We supply spraying contractors who treat slopes, paddies and orchards that tractors can't reach. They want one battery-powered multi-rotor drone that sprays liquid and can also spread granules.

1. Payload: 72 litres of water-based liquid (72 kg) in one filling.
2. Mass ready to fly, with batteries and spreading gear but no payload: 86 kg at most.
3. Full lift at least 1.4 times the loaded take-off weight. If one rotor stops, enough lift must remain to land with a full tank.
4. At least 7 minutes of hover with a full tank, with a fifth of the charge left.
5. It must use the packs our customers own: 51.8 V nominal (60.9 V full), 42 Ah, 155 x 595 x 378 mm high without handles, 12.5 kg. The number per aircraft is open. One person must be able to change them.
6. Spray: at least 14 litres a minute over a swath of at least 7 m, through ISO 10625 flat fan tips. Dripping must stop within seconds of shut-off.
7. Granules that rest at up to 35 degrees must run out in flight and leave less than 2 litres behind.
8. At most 4.4 m across the turning blades. For transport it must fit 1.4 x 1.4 m and 2.4 m high, made ready by one person without tools.
9. At least 130 mm of clear ground under everything but the landing gear.
10. It works in sun, dust, rain, pesticide and fertiliser, and is hosed down daily.
11. 150 a year, at a middle price for its class.

Our shop machines, cuts and bends sheet, welds, coats and assembles. Outside suppliers offer castings, forgings, extrusions, composites, mouldings, formed plastics, rubber, printed parts and circuit boards.

## Design

## What 72 litres does to each rotor

My piece-by-piece estimate is 108 kg plus 4.4 kg of wiring, so I size for 113 + 72 = 185 kg, not for the 158 kg that the brief hopes for. That is 1,815 N.

| Main choice | Taken | Why the other loses |
|---|---|---|
| Rotors | eight of 1,092 mm, in one plane | Four can't hold attitude with one stopped. Six of 1.45 m fit 4.4 m, but with one stopped and its opposite idled, four carry 454 N each; here seven share the load, with torques balanced and 321 N at most on one |
| Transport | arms fold up | Folded down, an arm reaches 1,440 mm below a pin that is 871 mm above ground |
| Arm lock | screwed sleeve on a taper | With a latch 55 mm from the pin, 0.1 mm of play becomes 2.3 mm at the rotor |
| Payload | one steep hopper for liquid and granules | A separate granule hopper must be swapped and stored; a flat tank floor holds granules back |

Hover takes 1,815 / 8 = 227 N a rotor; I design for 343 N. The rotors stand on a 1,650 mm radius, 1,263 mm apart, so neighbouring blade tips pass with about 169 mm between them. On a 1,450 mm radius only 16 mm would remain, and if the tips sway together, blades shatter. The 4.4 m limit allows no longer arms. The sway has to be measured. Larger rotors would save power, but within 4.4 m they need shorter arms, so their tips would pass closer together.

With a figure of merit of 0.7, hover needs 3.23 kW at 3,200 rpm, or 9.6 N m. Full thrust asks 6.0 kW at 3,900 rpm, or 14.7 N m. A stator 20 mm high, rated at 9 N m with a 14 N m peak, would be overloaded in hover and stop at about 327 N. This one is 30 mm high, in the same housing; scaled by height it is rated at 13.5 N m, with a 21 N m peak. That leaves torque to spare in a loaded hover on a hot day, but a heat run has to set the rating. At 80 rpm/V full thrust takes 123 A, so the controllers are made for 150 A. The motor drives the propeller directly, on two 6002 bearings, and a washer and screw under the lower one hold the shaft against lift.

## An arm that folds but should have no play

At the joint's butting faces the moment is 343 x 1.26 = 432 N m. A 5 mm pin above the tube guides the fold. The moment goes through a sleeve, screwed by an M56 x 2 thread onto a 1:20 taper on the hinge base: 432 N m / 12,900 mm³ = 33.5 MPa at the flutes. Screwed back 7.5 turns, the sleeve leaves its thread and slides clear. Its 0.1 mm of clearance on the socket must be closed if it shows at the rotor. A slotted stay stops the raised arm at 90 degrees and latches it.

The 50 x 46 carbon tube sees 343 x 1.23 / 3,480 mm³ = 121 MPa at the socket. The metal's weakest section is the arm socket's 45.8 x 41 spigot, where the tube begins: 422 N m / 3,370 mm³ = 125 MPa, against about 160 in fatigue. Its bore must shrink to 36 mm, which gives 72 MPa. Its sharp corner needs a radius, as does that of the hinge base's neck, at 64 MPa. The tube's and the glue's strength must still be proved by a load test. In the hub, each hinge base is screwed between two plates 72 mm apart. They take the moment as push and pull: 469 N m / 0.0745 m = 6.3 kN, or 1.6 kN on each of four M5 screws a face.

## Blades that pull 6 kN

At full thrust a blade pulls 0.168 kg x 0.225 m x 408² = 6.3 kN. Across the pivot eye, (29 - 12) x 9 mm leaves 153 mm², or 41 MPa. Damp glass-filled nylon bears roughly 35 to 40 MPa when loaded repeatedly, so the eye is milled 7075. The nylon blade is moulded over its tang and through seven 6 mm holes. Past the tang, pull and the lift's bending act on nylon alone; that stress must be worked out, and the tang lengthened if it exceeds 35 MPa. Wave washers give the friction that keeps a folded blade in place.

## One hopper for liquid and granules

The hopper falls to an 80 mm square floor. Its sides slope at 55 degrees, its ends at 52 and 40, and its wings at 45. Only the rear corners, at 36 degrees, and the ramps under the two fillers, at 32, are flatter. Below the floor a servo swings a gate over a 48 mm chute, and a 410 mm disc throws the granules. For liquid the gate stays shut under a PTFE seat, pressed down by a foam ring. The ring's 35 N and a full tank's 10 N give 45 N; with 0.4 of combined friction at 60 mm that is 1.1 N m, just over the servo's 1 N m rating but well under its 3.2 N m peak.

Two 8 l/min pumps draw from the hopper's front wall and feed a manifold in the hub. One hose runs inside each arm to two nozzles under the rotor, so that its wash drives the spray down. Sixteen tips of 1 l/min at 3 bar match the pumps. A diaphragm valve on top of each nozzle body shuts below 0.7 bar. One valve in the middle of each boom would leave about 16 ml a nozzle to drain; these leave about 3 ml.

## Two packs and 536 A

Hover takes 8 x 3.23 = 25.8 kW at the shafts. If motors and controllers lose no more than 7%, the packs give 27.8 kW, or 536 A at 51.8 V. One pack, even with 12.5 kg less to lift, would last 4.2 minutes to a fifth of its charge; two last 7.5. They feed two copper rings in the hub, from which an AWG8 pair runs to each 150 A speed controller. The controllers' fins stand in the rotor wash.

## Legs under the spreader

The legs lift the disc to 152 mm. Each foot bears 454 N. A landing astride a ridge, which pushes the feet apart with half that, bends the leg at its brace, 316 mm up, with 72 N m, and the foot's offset adds 17. On the roughly 610 mm³ left beside the bolt holes that is 146 MPa, or 292 MPa at 2 g. The brace is bolted, because its aluminium can't be welded to the steel leg. In a sideways slide at 0.5 friction both legs lean the same way and the brace helps little: up to 227 N x 0.77 m = 175 N m reaches each leg's top weld. On 992 mm³ that is 176 MPa, or 353 MPa at 2 g.

Welded 6061 yields at about 120 MPa, so legs and top bars are 28 x 2 tube of 25CrMo4 steel, which keeps about 435 MPa beside a weld. A 40 x 3 aluminium tube would be some 2.5 kg lighter, but leaves only 3.5 mm between bar and hub for the M5 screws.

## Pieces and processes

The eight arms make at least 1,200 a year of each arm piece, which pays for moulds and extrusion dies. Single large pieces are formed, cut or printed.

| Pieces | Material | Process and what it asks |
|---|---|---|
| Hub plates | 7075-T6, 2.5 mm | laser cut, flat |
| Hinge base, arm socket | 7075-T6 | turned, then milled |
| Lock sleeve | 7075-T6 | sawn tube, flutes milled, turned, hard anodised |
| Motor mount, saddle | 6061-T6 | extruded; constant section |
| Motor base, bell cap | 6061-T6 | turned and milled |
| Bell yoke; shaft | mild steel; stainless 420 | turned |
| Propeller hub, bridge, blade root | 7075-T6 | milled |
| Blades, boom tees, nozzle bodies, lead covers | PA6-GF30 | injection moulded; draft |
| Skids, top bars and their pads | 25CrMo4 steel | tubes bent or notched, pads milled; TIG welded, powder coated, waxed inside |
| Hoops, leg braces | 6061-T6 tube | hoops bent and welded, braces notched; powder coated |
| Battery cages, spreader disc | 5052-H32 | laser cut, trays bent |
| Tank | HDPE | rotationally moulded; even 3 mm wall |
| Fairings; canopy and disc guard | HDPE; ASA | thermoformed, routed |
| Spreader box | PA12 | printed; many small features |
| Bus rings | copper | laser cut, tapped, tinned |

Motor windings and magnets, bearings, carbon tubes, pumps, controller boards, radars, avionics, servo and disc motor are bought.

## Building it and getting at it again

The skids and top bars are welded first. The hub, with hinge bases, manifold and bus rings, goes on the frame. The tank is built up with its spreader box, hoops and fairings, and rises into the frame from below. Braces, cages and the upper plate follow, then the arms with their looms. Avionics, canopy and propellers come next, packs last. Four screws free the canopy, and its two aerial leads unplug. For a pack change, a strap opens and the cage front lifts off its hooks.

## Check against the brief

| Need | Verdict |
|---|---|
| 72 litres | To be tested by filling; estimated room 80 litres |
| 86 kg | Missed: about 113 kg. Steel legs, longer arms and larger motors take 11 kg of the excess, and I see no cheap way to save 27 kg. Question to the buyer: which may give way, the 86 kg or the 72 litres? |
| Lift 1.4 | To be tested: full thrust gives 8 x 343 / 1,815 = 1.5, but draws about 500 A through each pack's plug, planned for 280 A, and needs 3,900 / 80 = 49 V before losses. Ask the packs' maker for both limits; if they fall short, more packs are needed |
| One rotor out | Lift not shown: the most loaded rotor carries 321 of 343 N at 13.8 N m, just above a scaled rating, so land at once. If the heat run fails, the stator must grow. Control to be tested |
| 7 minutes | To be tested: 7.5 by calculation, with 7% losses |
| Owners' packs | Size met if the packs are 150 x 590 mm below a 155 x 595 mm lid, as drawn; if they are full size all the way down, the 157 x 597 mm cages need 1 mm foam instead of 5 mm. Two packs, one on each side of the aircraft; one person changes each, at 12.5 kg. Current open: 536 / 2 = 268 A in hover, against 280 A for a plug that the owners must confirm |
| 14 l/min | To be tested at working pressure; pumps and tips are rated at 16 |
| ISO 10625 tips | Met: sixteen 110-025 tips |
| 7 m swath | To be tested |
| No dripping | To be tested; each nozzle body has its own valve, but about 3 ml behind the tip can still drain |
| Granules | To be tested; about 0.25 litre may lie on each filler ramp, and a little round the outlet |
| 4.4 m open | Met: 2 x (1.65 + 0.546) = 4.39 m |
| Folded size | Met: 1.25 x 1.25 x 2.31 m |
| No tools, one person | To be tested: the hand torque that frees the taper |
| 130 mm clearance | Met: 150 mm, under the disc's screw heads |
| Weather, chemicals, hosing | To be tested |
| 150 a year | Processes chosen for it |
| Middle price | Not costed |

The weak spots are the excess mass, a motor rating that is only scaled, and arms whose sockets are too thin and whose sway isn't known. With one rotor stopped and a full tank, the most loaded rotor has only 343 / 321 - 1 = 7% of thrust left to steer with.

## Not yet fit to lift a full tank

Three tests hold up its release: the motors' heat run and the arms' sway, because either can bring down a loaded aircraft, and the shut-off of the nozzle valves, because dripping must stop within seconds. It also waits for the thicker arm sockets, the arms' load test, the blades' stress, the packs' current and voltage limits, control with one rotor stopped and the buyer's answer on mass.

design.py (build123d, millimetres) builds the pieces and their assembly, and ends with product, the parts list, where each made piece names the folder of its shop programs. Its other words: bodies: what moves as one, the first standing still; joins: how the copies of a body hold; joints: a tree, each at 0 in the pose drawn; stops: copies that meet at the end of a range; followers: pushed along until they touch; order: each copy with the way it comes from, and how far; show: about six seconds of the product at work; carries: the load of its use; yearly: how many are made in a year; spec: the ratings, loads, sizes and flows of such a product; drives: what moves each axis; tools: tool points with their payload; balances: it walks, flies, swims or balances; harnesses: wires and cables with their ends, holds and runs, cut to length. Part 1 of 4:

FILE: design.py
"""Eight-rotor crop sprayer with folding arms, twin nozzle booms and a granule spreader."""
import functools
import math

from build123d import *


def polar(r, angle):
    return r * math.cos(math.radians(angle)), r * math.sin(math.radians(angle))


def four(x, y):
    return [(x, y), (-x, y), (-x, -y), (x, -y)]


def tan(angle):
    return math.tan(math.radians(angle))


# Turned outlines are lists of (diameter, place along the axis).
CLEAR = {3: 3.4, 4: 4.5, 5: 5.5, 6: 6.6}  # ISO 273 clearance holes
PITCH = {3: 0.5, 4: 0.7, 5: 0.8, 6: 1.0}  # ISO 261 coarse threads
SINK = 2.24  # ISO 10642 head, in thread diameters
G18, G38 = (9.73, 0.907), (16.66, 1.337)  # ISO 228 pipe threads G1/8 and G3/8
GRIP = 0.08  # oversize of seats, plugs and bushes that are pressed in
SQUEEZED = 0.8  # share of its thickness that a flat rubber seal keeps
EDGE_BREAK = 0.3  # chamfer on the cut edges of the large sheet pieces
SIDES = (1, -1)

# Layout
ARMS = 8
ARM_ANGLES = [360 / ARMS * (k + 0.5) for k in range(ARMS)]
ARM_Z = 845
ROTOR_R = 1650
TUBE_D, TUBE_BORE = 50, 46

# Hub
HUB_GAP, PLATE_T = 72, 2.5
HUB_FLOOR, HUB_ROOF = ARM_Z - HUB_GAP / 2, ARM_Z + HUB_GAP / 2
HUB_UNDER, HUB_TOP = HUB_FLOOR - PLATE_T, HUB_ROOF + PLATE_T
HUB_R, ARM_FACET = 330, 84
UPPER_R, HATCH_D = 318, 340
VENT_R, VENT_D = 250, 70  # lightening holes between the arms
GROMMET_D, GROMMETS = 25, [(30, 225), (-30, 225), (0, -225), (30, 50)]
LEAD_SLOT_X, LEAD_SLOT = 225, (84, 56)

# Folding joint; x runs outward from its butting faces
JOINT_R = 390
PIN_X, PIN_Z, PIN_D, PIN_L = -7, 26, 5, 28  # ISO 2338 pin
FOLD = 90
PIN_PRESS = 0.03  # undersize of the pins' reamed holes
STAY_EYE, STAY_POST, STAY_PIN = (6, -24), (-12, -13), (6, 50)  # x and z of its pins in socket and base; ISO 8734 pin
STAY_Y, STAY_T, STAY_W, STAY_NOTCH, STAY_TAIL, STAY_PLAY = 8.5, 4, 12, 4.5, 8, 1.5
STAY_GAP, STAY_GAP_Z, EYE_GAP_DEPTH, EYE_PIN_Y = 5, -27, 12.5, 17
LOCK_D, LOCK_PITCH, LOCK_TURNS = 56, 2, 24  # ISO 261 thread M56 x 2, which drives the sleeve onto the taper
NOSE_D, NECK_D, RING_D, JOINT_BORE = 65, 63, 84, 40
TAPER, TAPER_L = 1 / 20, 50  # ISO 1119 taper
RING_X, RING_T, RING_SCREW_Y = (-135, -79), 10, 15
BASE_OUT = [(RING_D - 1, RING_X[0] - RING_T / 2), (RING_D, RING_X[0] - RING_T / 2 + 0.5), (RING_D, RING_X[0] + RING_T / 2), (NECK_D, RING_X[0] + RING_T / 2),
            (NECK_D, RING_X[1] - RING_T / 2), (RING_D, RING_X[1] - RING_T / 2), (RING_D, RING_X[1] + RING_T / 2), (NECK_D + 1, RING_X[1] + RING_T / 2),
            (NECK_D + 1, -TAPER_L), (NOSE_D + TAPER * TAPER_L, -TAPER_L), (NOSE_D + TAPER, -1), (NOSE_D - 2, 0)]
BASE_IN = [(61, BASE_OUT[0][1]), (59, BASE_OUT[0][1] + 1), (59, -23), (JOINT_BORE + 4, -20), (JOINT_BORE, -18), (JOINT_BORE, -2), (JOINT_BORE + 4, 0)]
SEAL_X, SEAL_T, LOOM_D = -138, 6, 15
RING_SCREWS = [(x, s * RING_SCREW_Y) for x in RING_X for s in SIDES]
TONGUE_W, TONGUE_L, FORK_W, FORK_DEPTH, PIN_FACE_D = 14, 13, 14.2, 14.5, 8
PILOT_L, LOCK_THREAD_X, COLLAR_L, SPIGOT_L, SPIGOT_D = 11, 15, 29, 70, TUBE_BORE - 0.2
SOCKET_OUT = [(NOSE_D - 7, -TONGUE_L), (NOSE_D, 3.5 - TONGUE_L), (NOSE_D, PILOT_L - 0.5), (NOSE_D - 1, PILOT_L), (LOCK_D - 3, PILOT_L), (LOCK_D - 3, LOCK_THREAD_X),
              (LOCK_D, LOCK_THREAD_X), (LOCK_D, COLLAR_L - 1.5), (LOCK_D - 3, COLLAR_L), (SPIGOT_D, COLLAR_L), (SPIGOT_D, COLLAR_L + SPIGOT_L - 1), (SPIGOT_D - 1, COLLAR_L + SPIGOT_L)]
SOCKET_IN = [(JOINT_BORE + 8, -TONGUE_L), (JOINT_BORE + 1, 3.5 - TONGUE_L), (JOINT_BORE + 1, COLLAR_L + SPIGOT_L - 1), (JOINT_BORE + 3, COLLAR_L + SPIGOT_L)]
SLEEVE_D, SLEEVE_MOUTH, SLEEVE_END = 75, -44, 30
FLUTES, FLUTE_R, FLUTE_DEPTH = 12, 20, 1.3
SLEEVE_OUT = [(SLEEVE_D - 4, SLEEVE_MOUTH), (SLEEVE_D + 1, SLEEVE_MOUTH + 2.5), (SLEEVE_D + 1, SLEEVE_END - 11), (60, SLEEVE_END)]
SLEEVE_IN = [(NOSE_D + 4, SLEEVE_MOUTH), *((NOSE_D - TAPER * x, x) for x in (SLEEVE_MOUTH + 1, -2)), (NOSE_D + 2 * TAPER, PILOT_L + 3), (LOCK_D, PILOT_L + 3), (LOCK_D, SLEEVE_END)]

# Motor mount; x runs outward from the rotor's axis and z up from the tube's
MOUNT_HALF, CLAMP_D, CLAMP_BORE, SLIT = 66, 55, TUBE_D + 0.1, 2
TABLE_Z, TABLE_W, TABLE_T, TABLE_LIP, WEB_Y, WEB_T = 40, 76, 3, 9, 20, 2.5
LUG_W, LUG_Z, LUG_END = 22, -42, 40
CLAMP_SCREWS_X, CLAMP_SCREW_Z, CLAMP_SINK = (-53, -12, 29), -34, 4
MOUNT_SLOTS_X, MOUNT_SLOT, MOUNT_SLOT_Z = (-31, 27), (8, 30), 3
RIVET_HOLES_X, RIVET_HOLE_D, LAMP_SCREW_X = (-11, 8), 3, 50
MOTOR_SCREWS = four(31, 31)
NIPPLE_D, NIPPLE_HOLE = 8, 8.5  # takes an 8 mm push-in fitting

# Motor; z runs up from the mount's table
MOTOR_D, MOTOR_H = 154, 79
BEARING = (15, 32, 9)  # ISO 15 ball bearing 6002
BEARING_Z, BEARING_SEAT = (8, 55), BEARING[1] - 0.02
TOWER_D, TOWER_TOP = 38, BEARING_Z[1] + BEARING[2]
STATOR_D, STATOR_Z, STATOR_H, TEETH, MAGNETS, AIR_GAP = 144, 25, 30, 36, 42, 0.6
STATOR_BACK_D, CARRIER_RIM_BORE, CARRIER_HUB_D, CARRIER_SPOKES, CARRIER_SPOKE = 106, 95, 45, 6, 3  # 4 mm of back iron on a spoked aluminium carrier
MOTOR_BASE_OUT = [(126, 0), (MOTOR_D - 2, 12), (MOTOR_D - 2, 15)]
MOTOR_BASE_DISH = [(MOTOR_D - 7, 15), (MOTOR_D - 7, 12), (138, 12), (138, 8), (128, 8), (128, 3), (100, 3), (100, 7), (76, 7), (76, 3), (TOWER_D + 4, 3)]
TOWER_OUT = [(TOWER_D + 4, STATOR_Z), (TOWER_D + GRIP, STATOR_Z), (TOWER_D + GRIP, STATOR_Z + STATOR_H), (TOWER_D - 1, STATOR_Z + STATOR_H + 1), (TOWER_D - 1, TOWER_TOP)]
TOWER_IN = [(BEARING[1] + 1, 0), (BEARING[1] + 1, BEARING_Z[0] - 1), (BEARING_SEAT, BEARING_Z[0]), (BEARING_SEAT, BEARING_Z[0] + BEARING[2]), (29, BEARING_Z[0] + BEARING[2]),
            (29, BEARING_Z[1]), (BEARING_SEAT, BEARING_Z[1]), (BEARING_SEAT, TOWER_TOP - 0.5), (BEARING[1] + 1, TOWER_TOP)]
BASE_SLOTS, BASE_SLOT_R, BASE_SLOT = 24, 68, (11, 5)
LEAD_GATE_X, LEAD_GATE = -54, (30, 24, 5)
YOKE_Z, YOKE_BORE = (16, 66), 151.4
YOKE_OUT = [(MOTOR_D, z) for z in YOKE_Z]
YOKE_IN = [(YOKE_BORE, YOKE_Z[0]), (YOKE_BORE, YOKE_Z[1] - 0.3), (YOKE_BORE + 0.6, YOKE_Z[1])]
CAP_OUT = [(YOKE_BORE - 1, YOKE_Z[1] - 5), (YOKE_BORE - 0.1, YOKE_Z[1] - 4.5), (YOKE_BORE - 0.1, YOKE_Z[1]), (MOTOR_D, YOKE_Z[1]), (MOTOR_D, MOTOR_H - 1.5), (MOTOR_D - 3, MOTOR_H)]
CAP_DISH = [(20, TOWER_TOP), (20, 69), (46, 69), (46, MOTOR_H - 2.5), (147, MOTOR_H - 2.5), (147, CAP_OUT[0][1])]
CAP_IN = [(BEARING[0], TOWER_TOP), (BEARING[0], MOTOR_H - 0.6), (BEARING[0] + 1.2, MOTOR_H)]
BELL_VENTS, BELL_VENT = 12, (17, 7)
SHAFT_HEAD = (20, 3)
SHAFT_OUT = [(BEARING[0] - 1, BEARING_Z[0] + 0.5), (BEARING[0], BEARING_Z[0] + 1.5), (BEARING[0], TOWER_TOP), (BEARING[0] + 0.04, TOWER_TOP + 1), (BEARING[0] + 0.04, MOTOR_H),
             (SHAFT_HEAD[0] - 0.05, MOTOR_H), (SHAFT_HEAD[0] - 0.05, MOTOR_H + SHAFT_HEAD[1] - 0.5), (SHAFT_HEAD[0] - 1, MOTOR_H + SHAFT_HEAD[1])]
SHAFT_TAP, SHAFT_WASHER = 14, (18, 6.4, 1.6)
SPACER = (19, 15.5, BEARING_Z[1] - BEARING_Z[0] - BEARING[2])
PHASE_PITCH, PHASE_Z, PHASE_X = 7, 49, -62

# Propeller; x runs along the blades and z up from the bell
PROP_D = 1092  # 43 inch, so that neighbours pass each other
PIVOT_X, ROOT_D, ROOT_T = 52, 29, 9
PROP_BAR, PROP_BOSS, PEDESTAL_H = (32, 5), (46, 9), 15
POST_X, POST, POST_TAP = 32, (9, 22, 2), 12
PROP_SCREWS = [polar(16.5, 45 + 90 * k) for k in range(4)]
PROP_SCREW_SEAT = 5
BLADE_WASHER = (24, 13, 2.5)
WAVE_T, WAVE_GAP = 0.5, 0.7  # DIN 137 washer, which sets the blade's friction
POST_H = PEDESTAL_H + ROOT_T + 2 * BLADE_WASHER[2] + WAVE_GAP
BLADE_Z = PEDESTAL_H + BLADE_WASHER[2] + ROOT_T / 2
BLADE_EYE, EYE_CHAMFER = 12, 0.5
BUSH = (BLADE_EYE - 0.1, 6.2, POST_H - PEDESTAL_H)
TANG_W, TANG_FLAT, TANG_KNEE, TANG_L, TANG_TIP = 24, 15, 65, 90, (12, 2)  # the aluminium root's wedge inside the blade
TANG_SWEEP = 2  # it points toward the blade's centre of mass
KEY_D, KEYS = 6, [(26 + 8 * k, 4 * SIDES[k % 2]) for k in range(7)]  # the nylon flows through these holes
SHANK_X, SHANK_DRAFT = 16, 1
BRIDGE_T, BRIDGE_W, BRIDGE_END_D, BRIDGE_EDGE = 6, 26, 38, 2
AEROFOIL = [(0.03, 0.26, -0.17), (0.12, 0.5, -0.3), (0.32, 0.66, -0.34), (0.65, 0.5, -0.2)]  # share of chord; top and underside as shares of thickness
SHANK = [(0.025, 0.24, -0.24), (0.1, 0.45, -0.45), (0.45, 0.5, -0.5), (0.85, 0.46, -0.46)]  # the fuller sections round the tang
SHANK_END = [(0.02, 0.24, -0.24), (0.075, 0.41, -0.41), (0.36, 0.5, -0.5), (0.75, 0.42, -0.42)]
BLADE_ROWS = [(SHANK_X, 15, -17, 0, 13, SHANK), (TANG_KNEE, 15, -24, 0, 7.8, SHANK_END),  # x, leading y, trailing y, drop, thickness, section
              (TANG_L + 2, 15, -43, 10, 6.3, AEROFOIL), (133, 12, -62, 22, 6.5, AEROFOIL),  # the thickest solid section that the mould packs
              (300, 7, -47, 9, 5.5, AEROFOIL), (PROP_D / 2 - PIVOT_X, 2, -29, 2.5, 2.5, AEROFOIL)]
TRAILING_EDGE = 0.8

# Speed controller
SADDLE_X, SADDLE_L, SADDLE_TOP, SADDLE_ROOF, SADDLE_LUG = -214, 88, 35, 5, (26, -36)
SADDLE_WINDOW, SADDLE_WINDOW_Z = (22, 36, 5), -6
SADDLE_SCREWS_X, SADDLE_SCREW_Z, SADDLE_SINK = (-28, 28), -31.5, 3
FLOOR_SCREWS = [(-34, 17), (34, -17)]
WIRE_SLOT, WIRE_BUSH_WALL = (40, 22), 1
FLOOR_T = 3
ESC_Z = SADDLE_TOP + FLOOR_T
ESC_X, ESC_W, ESC_H, ESC_WALL = (-88, 64), 58, 48, 2.5  # from the saddle's middle
ESC_BEVEL, ESC_CEILING = 19, 26
FIN_GAPS_X, FIN_GAP = [-72 + 12.5 * k for k in range(8)], 8
FIN_GROOVES_Y, FIN_GROOVE = (-11, 0, 11), (5, 12)
CAPACITOR_ROOM = (42, 38, 34, 44)  # middle, length, width, height
ESC_EARS, EAR_D, EAR_H = [(x, s * 36) for x in (-50, 42) for s in SIDES], 10, 22
PHASE_NOTCH = (24, 17)
ESC_BOARD_Z = 22
COVER_X, COVER_WALL = (64.5, 95, 134), 2
COVER_STEPS = [(58, 48), (50, 42)]  # width, height
COVER_ROUND = COVER_WALL / 2  # in its inside corners
COVER_LEAN = 3  # of its ends, where the core shuts on the cavity
COVER_SCREWS = [(80, 19), (80, -19)]

# Tip lamp; z runs outward from the mount's end
LAMP_L, LAMP_SPIGOT, LAMP_FLANGE, LAMP_RIBS = 31, 22, (58, 3), 8
LAMP_TAB, LENS_HOLE = (22, 40), 3.1
LAMP_BOARD_D, LAMP_BOARD_Z, LAMP_SCREWS = 38, 14, [(13, 0), (-13, 0)]
BOARD_T = 1.6

# Spray boom
FLANGE_D, FLANGE_T, NIPPLE_L, WATER_BORE = 50, 9, 36, 5
FLANGE_SCREWS, FLANGE_SEAT, FLANGE_TAP, FLANGE_THREAD = [(18, -6), (-18, 6)], 5, 9, 5
COLLET_GROOVE = (7.5, 23, 24.5)  # diameter, from, to; the push-in elbow locks in it
PIPE_D, PIPE_BORE, PIPE_PITCH, PIPE_THREAD, PIPE_SEAT = 16, 12, 1, 10, 7  # ISO 261 thread M16 x 1
BOOM_Z, NOZZLE_X = -215, 148
SOCKET_D, SOCKET_DRILL, TEE_REACH, TEE_UP, ELBOW_REACH = 21, 11, 48, 24, 46
VALVE_THREAD, VALVE_SEAT_Z = (24, 1.5), 28  # on top of each nozzle body
NOZZLE_THREAD, NOZZLE_SEAT_Z, OUTLET_THREAD = (18, 1.5), -30, 14
NOZZLE_CAP_D, NOZZLE_CAP_H, NOZZLE_WINGS, NOZZLE_CAP_Z = 32, 28, 52, -18
NOZZLE_WING_ROUND, NOZZLE_SKIRT_ROUND, NOZZLE_LEDGE_ROUND = 1.2, 1, 0.5  # at their roots
NOZZLE_GASKET_T, TIP_FLANGE_T, NOZZLE_CAP_TAP = 2, 2, 13
TIP_Z = NOZZLE_SEAT_Z - SQUEEZED * NOZZLE_GASKET_T

# Canopy; z runs up from its rim
CANOPY_Z, CANOPY_WALL, CANOPY_DRAFT = HUB_FLOOR + 0.5, 2, 3
CANOPY_ROUND = 6
CANOPY_EAVES, CANOPY_WING, CANOPY_TOP = 94, 111, 168
CANOPY_HUMP = [(0, 224, 36), (45, 318, 40), (67.5, 326, 36), (90, 318, 36)]  # bearing, distance at the eaves, slope
CANOPY_RIB_Y, CANOPY_SCREWS, AERIAL_X = 48, four(222, 92), 255
CANOPY_POST, CANOPY_WASHER = 35, (10, 4.2, 1)
ARCH_W, ARCH_H = 66, 69

# Landing frame and tank hoops
FRAME_D, FRAME_WALL, FRAME_BEND = 28, 2, 70
BAR_Z = 783
BAR_WALL = 2
LEG_TOP, LEG_KNEE, LEG_FOOT = Vector(305, 305, BAR_Z), Vector(390, 510, 270), Vector(420, 492, FRAME_D / 2)
LEG_WAY = (LEG_KNEE - LEG_TOP).normalized()
LEG_STUB, BRACE_ABOVE_KNEE = 24, 50
BRACE_AT = LEG_KNEE - LEG_WAY * BRACE_ABOVE_KNEE
SKID_ARCH = (330, 235, 45)  # from y, to y, rise
BRACE_D, NOTCH_SHORT = 25, 5
STAR_NUT_DEPTH, STAR_NUT_L, LEG_SPACER = 19, 12, (10, CLEAR[6], 26)
HOOP_X, HOOP_Y, HOOP_END = 360, 160, 325
PAD_L, PAD_W, PAD_H, PAD_SCREW_X = 50, 20, HUB_UNDER - BAR_Z, 15
HUB_PADS = four(60, LEG_TOP.Y) + four(185, HOOP_Y)

# Tank: a hopper from filler to filler, with a wing toward each battery
TANK_X, TANK_WALL, TANK_SHOULDER, TANK_TOP, SHOULDER = 335, 3, 700, 745, 22
WING_Y, WING_KNEE, WING_SLOPE, WING_ROUND = 172, 675, 45, 20
TANK_FLOOR, FLOOR_W, HOPPER_SLOPE, CHUTE_Y = 257, 80, 55, -66
SPOUT_W, SPOUT_ROUND, SPOUT_TOP, SPOUT_CORNER, SPOUT_BLEND = 210, 12, 732, 372, 4
SPOUT = [(372, 592), (550, 702), (550, SPOUT_TOP)]  # y, z
FILLER_Y, FILLER_D, FILLER_PITCH, FILLER_TOP = 465, 140, 4, 754
FILLER_HOLE, FILLER_BORE = 130, 122
INSERT_D, INSERT_HEAD, INSERT_THREAD = 7, 1, (-5, -14.5)
SEAT_Y, SEAT_W, SEAT_T, SEAT_FLAT, SEAT_SLOPE, SEAT_SCREW, SEAT_RADIUS = 134, 70, 6, 34, 60, 32, 9
SEAT_BEND_X = HOOP_X - FRAME_D / 2 - SEAT_T
SEAT_Z = WING_KNEE + (SEAT_BEND_X - TANK_X) * tan(WING_SLOPE) - INSERT_HEAD / polar(1, WING_SLOPE)[0]
SUMP_X, SUMP_UP, SUMP_D, SUMP_DROP, SUMP_REACH = 20, 28, 18, 16, 28
LOAD_AT = [0, -9, 578]  # centre of mass of the rated fill

# Fairings: the tank's two ends, round the hopper
TANK_Y, TANK_KNEE, TANK_ROUND, FUNNEL = 320, 325, 32, 18
FAIRING_Y = WING_Y + 6
FAIRING_DRAFT, SLOPE_DRAFT = 3, 9
CHIN = [(300, 342), (335, 345), (SPOUT[0][0], 395), (SPOUT[0][0], 500), (300, 510)]  # y, z; it ends short of the spout
WINDOW_W, WINDOW_Y, WINDOW_Z = SPOUT_W + 5, 226, 518  # the spout passes through it
TAB, TAB_T, TAB_SCREW, TABS_Z = (66, 24), 3, 42, (385, 605)
PUMP_X, PUMP_Z, PUMP_STAND, PUMP_PORT = 202, 435, 36, (88, 44)
MAIN_BORE = 6
PUMP_SCREWS, PUMP_FOOT = four(32, 36), 2.5
RADAR_X = 162
CAMERA_X = -RADAR_X  # it looks past the filler
ALTIMETER_SCREW_Z = 455
LOOM_X, HOSE_X, LOOM_TIES_Z, FUNNEL_TIE_Y, TIE_MOUNT = 128, 280, (550, 640), 250, (16, 22, 9, 2.5)

# Battery cages
CAGE_W, CAGE_L, CAGE_H, CAGE_Z, CAGE_T = 157, 600, 210, 280, 1.5
CAGE_BACK_T = 4
CAGE_X = HOOP_X + PAD_H + CAGE_BACK_T + CAGE_W / 2
HOOKS_Z, HOOK_NECK, HOOK_HEAD, HOOK_SLOT, FRONT_L = (16, 190), (2.5, 10), (4, 16), (3, 17), CAGE_L + 10
CAGE_BAR, CAGE_BRACE, CAGE_BEND = 16, 20, 2
CAGE_PADS_Z = (85, 175)
PACK = (150, 590, 378)
HANDLE, HANDLE_Y = (70, 142), 255
BUMPER, BUMPER_Y = (140, 14, 5), 200
STRAP_Y, STRAP_W, STRAP_LUG = 80, 25, (8, 3)
PACK_PLUG, PACK_SOCKET = (20, 0, PACK[2] + 18), (22, 26, 25.5)  # takes an SB175 housing

# Spreader
DISC_D, DISC_T, DISC_Z = 410, 1.5, 152
VANES, VANE, VANE_R = 6, (15, 1.5), (35, 200)
GUARD_D, GUARD_WELL_D, GUARD_WALL, GUARD_Z = 690, 436, 2.5, 170
GUARD_BRIM, GUARD_H = 8, 29
BOX_Z, BOX_WALL = GUARD_Z + GUARD_H, 3
BOX, BOX_AT, BOX_H = (156, 156), (0, -33), 116
BOX_LUG_X, BOX_LUGS_Y, BOX_LUG, BOX_LUG_T = 83, (-80, 20), (34, 20), 6
HOSE_EYE_Y, HOSE_EYE_Z, HOSE_EYE, HOSE_EYE_SLOT = 15, 245, (6, 14, 10), (3, 6)  # a tie holds the suction hose to it
GUARD_SCREWS = [(x, y) for x in (-66, 66) for y in (-93, 33)]
CHUTE_D, OUTLET_D = 48, 54
GATE_X, GATE_Z, GATE_T, GATE_D, GATE_SWING, HORN_SCREW_Y = 60, 247, 2, 64, 60, 7
SERVO_Z, SERVO_EAR, SERVO_SCREWS = GATE_Z - 16.6, 2.5, [(x, y) for x in (-34.85, 14.65) for y in (-5, 5)]  # standard servo case
DISC_MOTOR_SCREWS, DISC_SCREWS = four(19, 19), [polar(10, 120 * k) for k in range(3)]
BOX_SOCKETS = [(x, BOX_AT[1] + BOX[1] / 2, 226) for x in (36, -36)]
BOX_SOCKET_THREAD, BOX_SOCKET_ENDS = (12, 1), (-6, 14)  # IEC 61076-2-101 socket
DISC_MOTOR_D, SPINDLE_HOLE, GUARD_EYE, DISC_FLANGE_Z, DISC_PILOT = 64, 32, 66, 187, (8, 5)
DISC_HUB_OUT = [(7, -DISC_T), (7.9, 0.5 - DISC_T), (7.9, 0), (44, 0), (44, 8), (30, 18), (30, DISC_FLANGE_Z - DISC_Z - DISC_T)]
GATE_SEAT_BORE, GATE_SEAT_D, GATE_SEAT_FLANGE = CHUTE_D - 2, 76, (1.5, 4)
GATE_SEAT_OUT = [(GATE_D - 6, 0), (GATE_D, GATE_SEAT_FLANGE[0]), *((GATE_SEAT_D, z) for z in GATE_SEAT_FLANGE), (OUTLET_D - 0.5, GATE_SEAT_FLANGE[1]), (OUTLET_D - 0.5, 11), (OUTLET_D - 2, 12)]
SEAT_GASKET = (GATE_D, OUTLET_D - 0.5, 6)  # squeezed to 4, it seals the seat and presses it onto the gate with 35 N
SEAT_LEDGE, SEAT_LEDGE_ANGLES, SEAT_DROP = (6, 12), (170, 230, 290), 0.4  # they keep the seat up while the gate is open

# Inside the hub
MANIFOLD_AF, MANIFOLD_H, PORT_Z, FITTING_L = 64, 24, 11, 21
CHAMBER, PORT_CORE, INLET_TAP, PORT_TAP, MANIFOLD_TAP, BOARD_POST_TAP = (15.25, 17), (8.8, 11), 9, 8, 11, 8
MANIFOLD_SCREWS, BOARD_SCREWS = [(0, 27), (0, -27)], [polar(27, 45 + 90 * k) for k in range(4)]
METER_REACH, METER_DROP = 48, 20
BUS_T, BUS_W, BUS_BOSS, BUS_POST_TAP, LUG_T = 6, 8, 17, 7, 1.5
PLUS_R, PLUS_POST, PLUS_TURN = 92, 30, 7
MINUS_R, MINUS_POST, MINUS_TURN = 122, 20, -6
BUS_POST_ANGLES, PACK_ANGLES, AUX_ANGLE = (45, 135, 225, 315), (0, 180), 270
HUB_BOARD_D, HUB_BOARD_POST = 150, 30
HUB_BOARD_Z = HUB_FLOOR + MANIFOLD_H + HUB_BOARD_POST
DECK, DECK_T, DECK_POST, DECK_SCREWS = (220, 380), 1.5, 15, four(90, 170)
DAMPER_TAP, DECK_WASHER = 4, (9, 4.3, 0.8)
DECK_TOP = HUB_TOP + DECK_POST + DECK_T
DECK_SLOTS, DECK_SLOT = [(0, 75), (0, -75)], (70, 44)
AVIONICS = {"Flight controller": ((0, 0), (54, 72, 18)), "Power module": ((35, -145), (60, 44, 18)),
            "Radio": ((-45, -140), (70, 54, 22)), "Satellite receiver": ((0, 150), (50, 50, 16))}  # place and size
DECK_SOCKET_Z = 8
DECK_SOCKETS = {  # unit, bearing of its face, place along the face, plug, width and height of the mouth
    "motors": ("Flight controller", 90, 13, "JST GH 10", 14, 4.4), "payload": ("Flight controller", 90, -13, "JST GH 9", 12.8, 4.4),
    "supply": ("Flight controller", 0, -20, "JST GH 2", 4, 4.4), "position": ("Flight controller", 0, 15, "JST GH 6", 9, 4.4), "link": ("Flight controller", 180, 15, "JST GH 4", 6.5, 4.4),
    "rails": ("Power module", 90, 17, "JST VH 5", 20, 8.8), "5 V": ("Power module", 90, -19, "JST GH 2", 4, 4.4), "12 V": ("Power module", 270, -10, "JST GH 3", 5.3, 4.4),
    "radio supply": ("Radio", 270, 26, "JST GH 3", 5.3, 4.4), "video": ("Radio", 270, -10, "JST GH 6", 9, 4.4), "radio link": ("Radio", 90, 5, "JST GH 4", 6.5, 4.4),
    "aerial 1": ("Radio", 90, 24, "SMA", 4.6, 4.6), "aerial 2": ("Radio", 180, -12, "SMA", 4.6, 4.6), "receiver": ("Satellite receiver", 0, 0, "JST GH 6", 9, 4.4)}

UP = (Align.CENTER, Align.CENTER, Align.MIN)
DOWN = (Align.CENTER, Align.CENTER, Align.MAX)


def outline(points, plane=Plane.XY):
    with BuildSketch(plane) as sketch:
        with BuildLine():
            Polyline(*points, close=True)
        make_face()
    return sketch.sketch


def half_section(outer, inner=None, along="Z"):
    """What is revolved: the outside, and the bore or else the axis."""
    points = [*outer, *reversed(inner or [(0, outer[0][1]), (0, outer[-1][1])])]
    if along == "X":
        return outline([(a, d / 2) for d, a in points])
    return outline([(d / 2, a) for d, a in points], Plane.XZ)


def rods(places, way, d, length, mode=Mode.ADD):
    with Locations(*[Plane(place, z_dir=way) for place in places]):
        Cylinder(d / 2, length, align=UP, mode=mode)


def holes(places, way, d, depth):
    rods(places, way, d, depth, Mode.SUBTRACT)


def tap_drill_depth(d, depth):
    return depth + 3 * PITCH[d]


def blind_taps(places, way, d, depth):
    holes(places, way, d, depth)
    holes(places, way, d - PITCH[d], tap_drill_depth(d, depth))


def level(points, z):
    return [(x, y, z) for x, y in points]


def block(xs, ys, zs, mode=Mode.ADD):
    with Locations((sum(xs) / 2, sum(ys) / 2, sum(zs) / 2)):
        Box(abs(xs[1] - xs[0]), abs(ys[1] - ys[0]), abs(zs[1] - zs[0]), mode=mode)


def about(width):
    return -width / 2, width / 2


def facet(bearing, distance, z, slope, inset):
    """A plane that looks outward along the bearing; slope 0 looks up, 90 is upright, 180 looks down."""
    up, out = polar(1, slope)
    normal = Vector(*polar(out, bearing), up)
    return Plane(Vector(*polar(distance, bearing), z) - normal * inset, z_dir=normal)


X, Y, Z = Vector(1, 0, 0), Vector(0, 1, 0), Vector(0, 0, 1)


# Hub

def on_arms(points):
    return [tuple(Vector(x, y).rotate(Axis.Z, angle))[:2] for angle in ARM_ANGLES for x, y in points]


HINGE_SCREWS = on_arms([(JOINT_R + x, y) for x, y in RING_SCREWS])
PAD_SCREWS = [(x + s * PAD_SCREW_X, y) for x, y in HUB_PADS for s in SIDES]
PLUS_POSTS, MINUS_POSTS = ([polar(r, angle) for angle in BUS_POST_ANGLES] for r in (PLUS_R, MINUS_R))


def hub_outline(r):
    return outline(on_arms([(r, y) for y in about(ARM_FACET)]))


def make_lower_plate():
    with BuildPart() as plate:
        extrude(hub_outline(HUB_R + 1), PLATE_T, dir=Z)
        holes(level(HINGE_SCREWS + PAD_SCREWS, 0), Z, CLEAR[5], PLATE_T)
        holes(level(PLUS_POSTS + MINUS_POSTS + MANIFOLD_SCREWS, 0), Z, CLEAR[4], PLATE_T)
        holes(level(GROMMETS, 0), Z, GROMMET_D, PLATE_T)
        holes([(0, 0, 0)], Z, 17, PLATE_T)
        with BuildSketch():
            with Locations(*[(s * LEAD_SLOT_X, 0) for s in SIDES]):
                SlotOverall(*LEAD_SLOT)
        extrude(amount=PLATE_T, mode=Mode.SUBTRACT)
    return plate.part


def make_upper_plate():
    with BuildPart() as plate:
        extrude(hub_outline(UPPER_R), PLATE_T, dir=Z)
        holes([(0, 0, 0)], Z, HATCH_D, PLATE_T)
        holes([(*polar(VENT_R, 45 * k), 0) for k in range(ARMS)], Z, VENT_D, PLATE_T)
        holes(level(HINGE_SCREWS, 0), Z, CLEAR[5], PLATE_T)
        holes(level(DECK_SCREWS + CANOPY_SCREWS, 0), Z, CLEAR[4], PLATE_T)
    return plate.part


def make_deck():
    with BuildPart() as deck:
        with BuildSketch():
            RectangleRounded(*DECK, 20)
            with Locations(*DECK_SLOTS):
                SlotOverall(*DECK_SLOT, mode=Mode.SUBTRACT)
        extrude(amount=DECK_T)
        holes(level(DECK_SCREWS, 0), Z, CLEAR[4], DECK_T)
    return deck.part


def bus_terminals(r, turn):
    """Eight arms, two packs, and the hub board's feed."""
    return [polar(r, angle + turn) for angle in (*ARM_ANGLES, *PACK_ANGLES, AUX_ANGLE)]


def bus_ring(r, turn, posts):
    with BuildPart() as ring:
        Cylinder(r + BUS_W / 2, BUS_T, align=UP)
        holes([(0, 0, 0)], Z, 2 * r - BUS_W, BUS_T)
        rods(level(posts + bus_terminals(r, turn), 0), Z, BUS_BOSS, BUS_T)
        holes(level(posts, 0), Z, CLEAR[4], BUS_T)
        holes(level(bus_terminals(r, turn), 0), Z, 6, BUS_T)
    return ring.part


def make_plus_bus():
    return bus_ring(PLUS_R, PLUS_TURN, PLUS_POSTS)


def make_minus_bus():
    return bus_ring(MINUS_R, MINUS_TURN, MINUS_POSTS)


def make_manifold():
    with BuildPart() as manifold:
        with BuildSketch():
            RegularPolygon(MANIFOLD_AF / 2, ARMS, major_radius=False)
        extrude(amount=MANIFOLD_H)
        holes([(0, 0, 0)], Z, *CHAMBER)
        holes([(0, 0, 0)], Z, G38[0], INLET_TAP)
        for angle in ARM_ANGLES:
            way = Vector(*polar(1, angle))
            for d, depth in ((G18[0], PORT_TAP), PORT_CORE, (WATER_BORE, MANIFOLD_AF / 2 - 6)):
                holes([way * MANIFOLD_AF / 2 + Z * PORT_Z], -way, d, depth)
        blind_taps(level(MANIFOLD_SCREWS, 0), Z, 4, MANIFOLD_TAP)
        blind_taps(level(BOARD_SCREWS, MANIFOLD_H), -Z, 3, BOARD_POST_TAP)
    return manifold.part


def round_board(d, screws):
    with BuildPart() as board:
        Cylinder(d / 2, BOARD_T, align=UP)
        holes(level(screws, 0), Z, 3.2, BOARD_T)
    return board.part


def make_hub_board():
    return round_board(HUB_BOARD_D, BOARD_SCREWS)


@functools.cache
def canopy_body(inset, skirt=0):
    """The faceted shell's outside, or with inset its inside: a deck, a hump and two ribs, each with rounded edges."""
    between = Vector(HUB_R, ARM_FACET / 2).rotate(Axis.Z, -180 / ARMS).X
    walls = [(180 / ARMS * k, HUB_R if k % 2 else between) for k in range(2 * ARMS)]
    deck = [(bearing, distance, CANOPY_EAVES - 5, 21) for bearing, distance in walls]
    hump = [(turned, distance, CANOPY_EAVES, slope) for bearing, distance, slope in CANOPY_HUMP for turned in {bearing % 360, 180 - bearing, 180 + bearing, -bearing % 360}]
    ribs = [[(90, 12 + y, CANOPY_WING, 55), (270, 12 - y, CANOPY_WING, 55), (0, 292, CANOPY_WING, 30), (180, 292, CANOPY_WING, 30)] for y in about(2 * CANOPY_RIB_Y)]
    with BuildPart() as body:
        for slopes, bottom, top, back in ((deck, -skirt - 1, CANOPY_WING, 0), (hump, CANOPY_EAVES - 20, CANOPY_TOP, 1), *((rib, CANOPY_EAVES - 20, CANOPY_WING + 6, 1) for rib in ribs)):
            with BuildPart():
                block(about(3 * HUB_R), about(3 * HUB_R), (bottom, top - CANOPY_ROUND))
                for bearing, distance, z, slope in (*slopes, *((bearing, distance - back, 0, 90 - CANOPY_DRAFT) for bearing, distance in walls)):
                    split(bisect_by=facet(bearing, distance, z, slope, CANOPY_ROUND), keep=Keep.BOTTOM)
                offset(amount=CANOPY_ROUND - inset, kind=Kind.ARC)
        split(bisect_by=Plane.XY.offset(-skirt))
    return body.part


def make_canopy():
    with BuildPart() as canopy:
        add(canopy_body(0))
        add(canopy_body(CANOPY_WALL), mode=Mode.SUBTRACT)
        with PolarLocations(HUB_R, ARMS, ARM_ANGLES[0]):
            Box(30, ARCH_W, ARCH_H, align=UP, mode=Mode.SUBTRACT)
        holes(level(CANOPY_SCREWS, CANOPY_WING), -Z, CLEAR[4], CANOPY_WALL)
        holes([(s * AERIAL_X, 0, CANOPY_WING) for s in SIDES], -Z, CLEAR[6], CANOPY_WALL)
    return canopy.part


# Folding joint and arm

def make_hinge_base():
    with BuildPart() as base:
        revolve(half_section(BASE_OUT, BASE_IN, "X"), Axis.X)
        for s in SIDES:
            split(bisect_by=Plane((0, 0, s * HUB_GAP / 2), z_dir=Z * s), keep=Keep.BOTTOM)
            holes(level(RING_SCREWS, s * HUB_GAP / 2), Z * -s, 5, 15)
        block((-FORK_DEPTH, 0), about(FORK_W), (0, NOSE_D), Mode.SUBTRACT)
        extrude(outline([(1, PIN_Z - 1), (1, PIN_Z + 8), (-8, PIN_Z + 8)], Plane.XZ), NOSE_D / 2, both=True, mode=Mode.SUBTRACT)  # room for the socket's swing
        holes([(PIN_X, -NOSE_D / 2, PIN_Z)], Y, PIN_D - PIN_PRESS, NOSE_D)
        with BuildSketch(Plane.YZ):
            SlotCenterPoint((STAY_Y, STAY_GAP_Z / 2), (STAY_Y, STAY_GAP_Z), STAY_GAP)
        extrude(amount=BASE_IN[2][1], mode=Mode.SUBTRACT)
        holes([(STAY_POST[0], -NOSE_D / 2, STAY_POST[1])], Y, STAY_PIN[0] - PIN_PRESS, NOSE_D)
        holes([(PIN_X, PIN_L / 2, PIN_Z)], Y, PIN_FACE_D, NOSE_D)
    return base.part


def make_arm_socket():
    with BuildPart() as socket:
        revolve(half_section(SOCKET_OUT, SOCKET_IN, "X"), Axis.X)
        with BuildSketch(Plane.YZ):
            Circle(NOSE_D)
            with Locations((0, NOSE_D / 2)):
                Rectangle(TONGUE_W, NOSE_D - 10, mode=Mode.SUBTRACT)
        extrude(amount=-TONGUE_L, mode=Mode.SUBTRACT)
        holes([(PIN_X, -TONGUE_W / 2, PIN_Z)], Y, PIN_D + 0.1, TONGUE_W)
        block((0, EYE_GAP_DEPTH), [STAY_Y + y for y in about(STAY_GAP)], (-NOSE_D, 0), Mode.SUBTRACT)
        holes([(STAY_EYE[0], EYE_PIN_Y, STAY_EYE[1])], -Y, PIN_D - PIN_PRESS, NOSE_D)
        holes([(STAY_EYE[0], EYE_PIN_Y, STAY_EYE[1])], Y, PIN_FACE_D, NOSE_D)
    return socket.part


STAY_L = (Vector(PIN_X, PIN_Z) + (Vector(STAY_EYE) - Vector(PIN_X, PIN_Z)).rotate(Axis.Z, FOLD) - Vector(STAY_POST)).length
STAY_TILT = Vector(STAY_EYE[0] - STAY_POST[0], STAY_POST[1] - STAY_EYE[1]).get_angle(X)


def make_arm_stay():
    """The slot's end stops the raised arm; there the stay drops with its notch over the pin, until a finger lifts it."""
    slot = STAY_PIN[0] + 0.3
    start, end = -19, (slot - STAY_PIN[0]) / 2 - STAY_L
    with BuildPart() as stay:
        with BuildSketch() as plan:
            Polygon((0, STAY_W / 2), (end + slot, STAY_W / 2 + STAY_NOTCH), (end - STAY_TAIL, STAY_W / 2 + STAY_NOTCH), (end - STAY_TAIL, -STAY_W / 2 - STAY_PLAY),
                    (start, -STAY_W / 2 - STAY_PLAY), (0, -STAY_W / 2), align=None)
            fillet(plan.vertices().group_by(Axis.X)[0], STAY_TAIL)
            Circle(STAY_W / 2)
            SlotCenterPoint(((start + end + STAY_PLAY / 2) / 2, -STAY_PLAY / 2), (end + STAY_PLAY / 2, -STAY_PLAY / 2), slot + STAY_PLAY, mode=Mode.SUBTRACT)
            SlotCenterPoint((end, STAY_NOTCH / 2), (end, 0), slot, mode=Mode.SUBTRACT)
        extrude(amount=STAY_T)
        holes([(0, 0, 0)], Z, PIN_D + 0.2, STAY_T)
    return stay.part


def make_arm_seal():
    return make_ring(BASE_IN[1][0] - 0.1, LOOM_D, SEAL_T)


def sleeve_profile():
    with BuildSketch() as profile:
        Circle(SLEEVE_D / 2)
        with PolarLocations(SLEEVE_D / 2 + FLUTE_R - FLUTE_DEPTH, FLUTES):
            Circle(FLUTE_R, mode=Mode.SUBTRACT)
        Circle(TUBE_D / 2, mode=Mode.SUBTRACT)
    return profile.sketch


def make_lock_sleeve():
    with BuildPart() as sleeve:
        extrude(Plane.YZ.offset(SLEEVE_MOUTH) * sleeve_profile(), SLEEVE_END - SLEEVE_MOUTH)
        revolve(half_section(SLEEVE_OUT, SLEEVE_IN, "X"), Axis.X, mode=Mode.INTERSECT)
    return sleeve.part


def wire_slot(x, z):
    with BuildSketch(Plane.XY.offset(z)) as slot:
        with Locations((x, 0)):
            SlotOverall(*WIRE_SLOT)
    return slot.sketch


def make_arm_tube():
    with BuildPart() as tube:
        length = ROTOR_R + MOUNT_HALF - JOINT_R - COLLAR_L
        rods([(MOUNT_HALF, 0, 0)], -X, TUBE_D, length)
        holes([(MOUNT_HALF, 0, 0)], -X, TUBE_BORE, length)
        chamfer(tube.edges().filter_by(GeomType.CIRCLE), 0.5)
        extrude(wire_slot(SADDLE_X, 0), TUBE_D, mode=Mode.SUBTRACT)
        holes([(0, 0, 0)], -Z, NIPPLE_HOLE, TUBE_D)
        holes([(LAMP_SCREW_X, -TUBE_D, 0)], Y, 3.2, 2 * TUBE_D)
    return tube.part


def mount_profile():
    with BuildSketch() as profile:
        with Locations((0, TABLE_Z)):
            Rectangle(TABLE_W, TABLE_LIP, align=(Align.CENTER, Align.MAX))
        with Locations((0, TABLE_Z - TABLE_T)):
            Rectangle(TABLE_W - 2 * WEB_T, TABLE_LIP, align=(Align.CENTER, Align.MAX), mode=Mode.SUBTRACT)
        with Locations(*[(s * WEB_Y, 0) for s in SIDES]):
            Rectangle(WEB_T, TABLE_Z, align=(Align.CENTER, Align.MIN))
        Circle(CLAMP_D / 2)
        Rectangle(LUG_W, -LUG_Z, align=(Align.CENTER, Align.MAX))
        Circle(CLAMP_BORE / 2, mode=Mode.SUBTRACT)
    return profile.sketch


def clamp_holes(xs, z, width, d, sink):
    """Screws across a slit: counterbored and clear on one side, tapped on the other."""
    places = [(x, -width / 2, z) for x in xs]
    holes(places, Y, d, width)
    holes(places, Y, CLEAR[d], width / 2)
    holes(places, Y, 2 * d, sink)


def make_motor_mount():
    with BuildPart() as mount:
        extrude(Plane.YZ * mount_profile(), MOUNT_HALF, both=True)
        block(about(2 * MOUNT_HALF), about(SLIT), (LUG_Z, 0), Mode.SUBTRACT)
        block((LUG_END, MOUNT_HALF), about(LUG_W), (LUG_Z, -CLAMP_D / 2 - 0.5), Mode.SUBTRACT)
        with BuildSketch(Plane.XZ):
            with Locations(*[(x, MOUNT_SLOT_Z) for x in MOUNT_SLOTS_X]):
                SlotOverall(MOUNT_SLOT[1], MOUNT_SLOT[0], rotation=90)
        extrude(amount=CLAMP_D, both=True, mode=Mode.SUBTRACT)
        holes([(x, -CLAMP_D, 0) for x in (*RIVET_HOLES_X, LAMP_SCREW_X)], Y, RIVET_HOLE_D, 2 * CLAMP_D)
        clamp_holes(CLAMP_SCREWS_X, CLAMP_SCREW_Z, LUG_W, 4, CLAMP_SINK)
        holes(level(MOTOR_SCREWS, TABLE_Z), -Z, CLEAR[4], TABLE_T)
        holes([(0, 0, LUG_Z)], Z, NIPPLE_HOLE, -LUG_Z)
        blind_taps(level(FLANGE_SCREWS, LUG_Z), Z, 4, FLANGE_TAP)
    return mount.part


# Motor

def base_slot_angles():
    return [angle for k in range(BASE_SLOTS) if abs((angle := 360 / BASE_SLOTS * (k + 0.5)) - 180) > 15]


def make_motor_base():
    with BuildPart() as base:
        revolve(half_section(MOTOR_BASE_OUT + MOTOR_BASE_DISH + TOWER_OUT, TOWER_IN), Axis.Z)
        with BuildSketch():
            with Locations(*[Location(polar(BASE_SLOT_R, angle), angle + 90) for angle in base_slot_angles()]):
                SlotOverall(*BASE_SLOT)
            with Locations((LEAD_GATE_X, 0)):
                RectangleRounded(*LEAD_GATE, align=(Align.MAX, Align.CENTER))
        extrude(amount=YOKE_Z[0], mode=Mode.SUBTRACT)
        holes(level(MOTOR_SCREWS, 0), Z, 4, 10)
    return base.part


def make_bell_cap():
    with BuildPart() as cap:
        revolve(half_section(CAP_DISH + CAP_OUT, CAP_IN), Axis.Z)
        with Locations((0, 0, YOKE_Z[1] + BELL_VENT[1])):
            with PolarLocations(MOTOR_D / 2, BELL_VENTS):
                Box(16, BELL_VENT[0], 20, align=DOWN, mode=Mode.SUBTRACT)
        holes(level(PROP_SCREWS, MOTOR_H), -Z, 4, 12)
    return cap.part


def make_bell_yoke():
    with BuildPart() as yoke:
        revolve(half_section(YOKE_OUT, YOKE_IN), Axis.Z)
    return yoke.part


def make_motor_shaft():
    with BuildPart() as shaft:
        revolve(half_section(SHAFT_OUT), Axis.Z)
        blind_taps([(0, 0, SHAFT_OUT[0][1])], Z, 6, SHAFT_TAP)
    return shaft.part


def make_ring(outside, bore, length):
    with BuildPart() as ring:
        Cylinder(outside / 2, length, align=UP)
        holes([(0, 0, 0)], Z, bore, length)
    return ring.part


def make_bearing_spacer():
    return make_ring(*SPACER)


def make_bearing_ring(outside, bore):
    with BuildPart() as ring:
        add(make_ring(outside, bore, BEARING[2]))
        chamfer(ring.edges().filter_by(GeomType.CIRCLE), 0.3)
    return ring.part


def make_stator():
    with BuildPart() as stator:
        with BuildSketch(Plane.XY.offset(STATOR_Z)):
            Circle(STATOR_BACK_D / 2)
            Circle(CARRIER_RIM_BORE / 2, mode=Mode.SUBTRACT)
            Circle(CARRIER_HUB_D / 2)
            with PolarLocations(0, CARRIER_SPOKES):
                Rectangle(CARRIER_RIM_BORE / 2 + 1, CARRIER_SPOKE, align=(Align.MIN, Align.CENTER))
            with PolarLocations(STATOR_D / 2 - 0.2, TEETH):
                Rectangle(20, 4.5, align=(Align.MAX, Align.CENTER))
                Rectangle(1.8, 10, align=(Align.MAX, Align.CENTER))
            Circle(TOWER_D / 2, mode=Mode.SUBTRACT)
        extrude(amount=STATOR_H)
        with Locations((0, 0, STATOR_Z + STATOR_H / 2)):
            with PolarLocations(61.5, TEETH):
                Box(15, 8.4, STATOR_H + 8)  # coils
        block((PHASE_X, PHASE_X + 6), about(3 * PHASE_PITCH), (PHASE_Z - TABLE_Z - 3.5, STATOR_Z - 3))  # sleeved lead-out
    return stator.part


def make_magnet_ring():
    with BuildPart() as ring:
        with BuildSketch(Plane.XY.offset(STATOR_Z - 1)):
            Circle(YOKE_BORE / 2 - 0.05)
            Circle(STATOR_D / 2 + AIR_GAP, mode=Mode.SUBTRACT)
            with PolarLocations(STATOR_D / 2, MAGNETS):
                Rectangle(6, 1.6, mode=Mode.SUBTRACT)
        extrude(amount=STATOR_H + 2)
    return ring.part


# Propeller

def prop_hub_outline():
    with BuildSketch() as plan:
        SlotCenterToCenter(2 * PIVOT_X, PROP_BAR[0])
        Circle(PROP_BOSS[0] / 2)
        fillet(plan.vertices().filter_by(lambda v: abs(v.X) < POST_X and abs(v.Y) > 1), 9)
    return plan.sketch


PIVOTS = [(s * PIVOT_X, 0) for s in SIDES]
POSTS = [(s * POST_X, 0) for s in SIDES]

def make_prop_hub():
    with BuildPart() as hub:
        extrude(prop_hub_outline(), PEDESTAL_H)
        block(about(2 * POST_X - POST[0]), about(2 * PROP_BOSS[0]), (PROP_BOSS[1], POST_H), Mode.SUBTRACT)
        with BuildSketch():
            with Locations(*POSTS):
                RectangleRounded(*POST)
        extrude(amount=POST_H)
        holes([(0, 0, 0)], Z, SHAFT_HEAD[0], PROP_BOSS[1])
        holes(level(PROP_SCREWS, 0), Z, CLEAR[4], PROP_BOSS[1])
        holes(level(PROP_SCREWS, PROP_SCREW_SEAT), Z, 8, PROP_BOSS[1])
        holes(level(PIVOTS, 0), Z, 6, PEDESTAL_H)
        blind_taps(level(POSTS, POST_H), -Z, 4, POST_TAP)
    return hub.part


def prop_bridge_outline():
    with BuildSketch() as plan:
        Rectangle(2 * PIVOT_X, BRIDGE_W)
        with Locations(*PIVOTS):
            Circle(BRIDGE_END_D / 2)
        fillet(plan.vertices().filter_by(lambda v: abs(v.X) < PIVOT_X and abs(v.Y) > 1), 10)
    return plan.sketch


def make_prop_bridge():
    with BuildPart() as bridge:
        extrude(prop_bridge_outline(), BRIDGE_T)
        chamfer(bridge.edges().group_by(Axis.Z)[-1], BRIDGE_EDGE)
        for d, places in ((6, PIVOTS), (4, POSTS)):
            with Locations(*level(places, BRIDGE_T)):
                CounterSinkHole(CLEAR[d] / 2, SINK * d / 2, counter_sink_angle=90)
    return bridge.part


TANG_SLOPE = math.degrees(math.atan2((ROOT_T - TANG_TIP[1]) / 2, TANG_L - TANG_FLAT))


def blade_root_outline():
    tip_x = TANG_L - TANG_TIP[0] / 2
    run_in = math.hypot(tip_x - TANG_KNEE, TANG_W / 2)
    touch = polar(TANG_TIP[0] / 2, 180 - math.degrees(math.asin(TANG_W / 2 / run_in) + math.acos(TANG_TIP[0] / 2 / run_in)))  # where the flanks meet the round tip
    with BuildSketch() as plan:
        Circle(ROOT_D / 2)
        half = [(0, TANG_W / 2), (TANG_KNEE, TANG_W / 2), (tip_x + touch[0], touch[1])]
        Polygon(*((x, -y) for x, y in half), *reversed(half), align=None)
        with Locations((tip_x, 0)):
            Circle(TANG_TIP[0] / 2)
        fillet(plan.vertices().filter_by(lambda v: 0 < v.X < TANG_KNEE + 1 and abs(v.Y) > 1), 10)
    return plan.sketch


def make_blade_root():
    with BuildPart() as root:
        extrude(blade_root_outline(), ROOT_T / 2, both=True)
        for z, slope in ((ROOT_T / 2, TANG_SLOPE), (-ROOT_T / 2, 180 - TANG_SLOPE)):
            split(bisect_by=facet(0, TANG_FLAT, z, slope, 0), keep=Keep.BOTTOM)
        holes([(0, 0, -ROOT_T)], Z, BLADE_EYE, 2 * ROOT_T)
        chamfer(root.edges(Select.LAST).filter_by(GeomType.CIRCLE), EYE_CHAMFER)
        holes(level(KEYS, -ROOT_T), Z, KEY_D, 2 * ROOT_T)
    return root.part


def root_in_blade(hand):
    return Rot(0, 0, -hand * TANG_SWEEP)


def blade_curves(row, hand):
    """Top and underside of one section, each from the leading edge to the trailing edge."""
    x, lead, trail, drop, thick, section = row
    camber = min(drop / 3, 1)

    def point(share, rise):
        return Vector(x, hand * (lead + share * (trail - lead)), drop * (0.2 - share) + rise)

    curves = []
    for s in SIDES:
        middle = [point(share, thick * (camber * (top + under) + s * (top - under)) / 2) for share, top, under in section]
        curves.append(Edge.make_spline([point(0, s * TRAILING_EDGE / 4), *middle, point(1, s * TRAILING_EDGE / 2)], parameters=[0, 0.08, 0.22, 0.44, 0.74, 1]))
    return curves


def blade(hand):
    sections = []
    for row in BLADE_ROWS:
        top, under = blade_curves(row, hand)
        sections.append(Face(Wire([top, Edge.make_line(top @ 1, under @ 1), under, Edge.make_line(under @ 0, top @ 0)])))
    with BuildPart() as part:
        loft(sections, ruled=True)
        for s in SIDES:
            split(bisect_by=facet(180, -SHANK_X, 0, 90 - s * SHANK_DRAFT, 0), keep=Keep.BOTTOM)
        add(root_in_blade(hand) * make_blade_root(), mode=Mode.SUBTRACT)
    return part.part


def make_blade_bush():
    return make_ring(*BUSH)


def make_blade_ccw():
    return blade(1)


def make_blade_cw():
    return blade(-1)  # every second rotor is left-handed so that the torques cancel


# Speed controller

def saddle_profile():
    with BuildSketch() as profile:
        Rectangle(CLAMP_D, SADDLE_TOP, align=(Align.CENTER, Align.MIN))
        with Locations(*[(s * 16.5, 0) for s in SIDES]):
            RectangleRounded(18, SADDLE_TOP - SADDLE_ROOF, 1, align=(Align.CENTER, Align.MIN), mode=Mode.SUBTRACT)
        Circle(CLAMP_D / 2)
        Rectangle(SADDLE_LUG[0], -SADDLE_LUG[1], align=(Align.CENTER, Align.MAX))
        Circle(CLAMP_BORE / 2, mode=Mode.SUBTRACT)
    return profile.sketch


def make_saddle():
    with BuildPart() as saddle:
        extrude(Plane.YZ * saddle_profile(), SADDLE_L / 2, both=True)
        block(about(SADDLE_L), about(SLIT), (SADDLE_LUG[1], 0), Mode.SUBTRACT)
        with BuildSketch(Plane.XZ):
            with Locations((0, SADDLE_WINDOW_Z)):
                RectangleRounded(*SADDLE_WINDOW)
        extrude(amount=CLAMP_D, both=True, mode=Mode.SUBTRACT)
        extrude(wire_slot(0, 0), SADDLE_TOP, mode=Mode.SUBTRACT)
        clamp_holes(SADDLE_SCREWS_X, SADDLE_SCREW_Z, SADDLE_LUG[0], 3, SADDLE_SINK)
        holes(level(FLOOR_SCREWS, SADDLE_TOP), -Z, 4, SADDLE_ROOF)
    return saddle.part


def controller_outline(end):
    with BuildSketch() as plan:
        with Locations((ESC_X[0], 0)):
            RectangleRounded(end - ESC_X[0], ESC_W, 2, align=(Align.MIN, Align.CENTER))
        with Locations(*[(x, 0) for x, y in ESC_EARS if y > 0]):
            SlotCenterToCenter(2 * ESC_EARS[0][1], EAR_D, rotation=90)
        fillet(plan.vertices().filter_by(lambda v: abs(abs(v.Y) - ESC_W / 2) < 0.01 and ESC_X[0] + 5 < v.X < ESC_X[1] - 5), 6.5)
    return plan.sketch


def make_controller_floor():
    with BuildPart() as floor:
        extrude(controller_outline(COVER_X[2]), FLOOR_T)
        extrude(wire_slot(0, 0), FLOOR_T, mode=Mode.SUBTRACT)
        holes(level(FLOOR_SCREWS, 0), Z, CLEAR[4], FLOOR_T)
        holes(level(COVER_SCREWS, 0), Z, CLEAR[3], FLOOR_T)
        holes(level(ESC_EARS, 0), Z, 3, FLOOR_T)
    return floor.part


def controller_rooms():
    """The pockets for the board and for its capacitors, each with its height."""
    with BuildSketch() as board_room:
        with Locations((sum(ESC_X) / 2, 0)):
            RectangleRounded(ESC_X[1] - ESC_X[0] - 2 * ESC_WALL, ESC_W - 2 * ESC_WALL, 7)
    with BuildSketch() as capacitor_room:
        with Locations((CAPACITOR_ROOM[0], 0)):
            RectangleRounded(*CAPACITOR_ROOM[1:3], 7)
    return [(board_room.sketch, ESC_CEILING), (capacitor_room.sketch, CAPACITOR_ROOM[3])]


def make_controller_housing():
    with BuildPart() as housing:
        extrude(controller_outline(ESC_X[1]), ESC_H)
        for s in SIDES:
            block(ESC_X, (s * ESC_W / 2, s * ESC_W), (EAR_H, ESC_H), Mode.SUBTRACT)
            foot = ESC_H - ESC_BEVEL
            bevel = outline([(s * ESC_W / 2, foot), (s * ESC_W / 2, ESC_H), (s * (ESC_W / 2 - ESC_BEVEL * tan(30)), ESC_H)], Plane.YZ)
            extrude(bevel, -ESC_X[0], both=True, mode=Mode.SUBTRACT)
        with Locations(*[(x, 0, ESC_H) for x in FIN_GAPS_X]):
            Box(FIN_GAP, ESC_W, ESC_BEVEL, align=DOWN, mode=Mode.SUBTRACT)
        for y in FIN_GROOVES_Y:
            block((FIN_GAPS_X[0], FIN_GAPS_X[-1]), (y - FIN_GROOVE[0] / 2, y + FIN_GROOVE[0] / 2), (ESC_H - FIN_GROOVE[1], ESC_H), Mode.SUBTRACT)
        for room, height in controller_rooms():
            extrude(room, height, mode=Mode.SUBTRACT)
        block((ESC_X[1] - 2 * ESC_WALL, ESC_X[1]), about(PHASE_NOTCH[0]), (0, PHASE_NOTCH[1]), Mode.SUBTRACT)
        holes(level(ESC_EARS, 0), Z, CLEAR[3], EAR_H)
    return housing.part


def lead_cover_body(inset):
    """Two bevelled steps; with inset, the room inside, which is open toward the controller."""
    with BuildPart() as body:
        for (width, height), end in zip(COVER_STEPS, COVER_X[1:]):
            with BuildPart() as step:
                block((COVER_X[0] - inset, end), about(width), (0, height - inset))
                split(bisect_by=facet(0, end, 0, 90 - COVER_LEAN, inset), keep=Keep.BOTTOM)
                for bearing in (90, 270):
                    split(bisect_by=facet(bearing, width / 2, 0, 88.5, inset), keep=Keep.BOTTOM)
                    split(bisect_by=facet(bearing, width / 2, height - ESC_BEVEL, 60, inset), keep=Keep.BOTTOM)
                fillet(step.edges() - step.edges().group_by(Axis.X)[0] - step.edges().group_by(Axis.Z)[0], COVER_ROUND + (COVER_WALL - inset) / 2)
        fillet(body.edges(Select.NEW).filter_by(lambda edge: edge.center().Z > COVER_WALL), COVER_ROUND + inset / 2)
    return body.part


def lead_cover_notch():
    half, height = PHASE_NOTCH[0] / 2, PHASE_NOTCH[1]
    with BuildSketch(Plane.YZ.offset(COVER_X[2] - 6)) as notch:
        Polygon((-half - 1, 0), (half + 1, 0), (half, height), (-half, height), align=None)
        fillet(notch.vertices().group_by(Axis.Y)[-1], COVER_ROUND)
    return notch.sketch
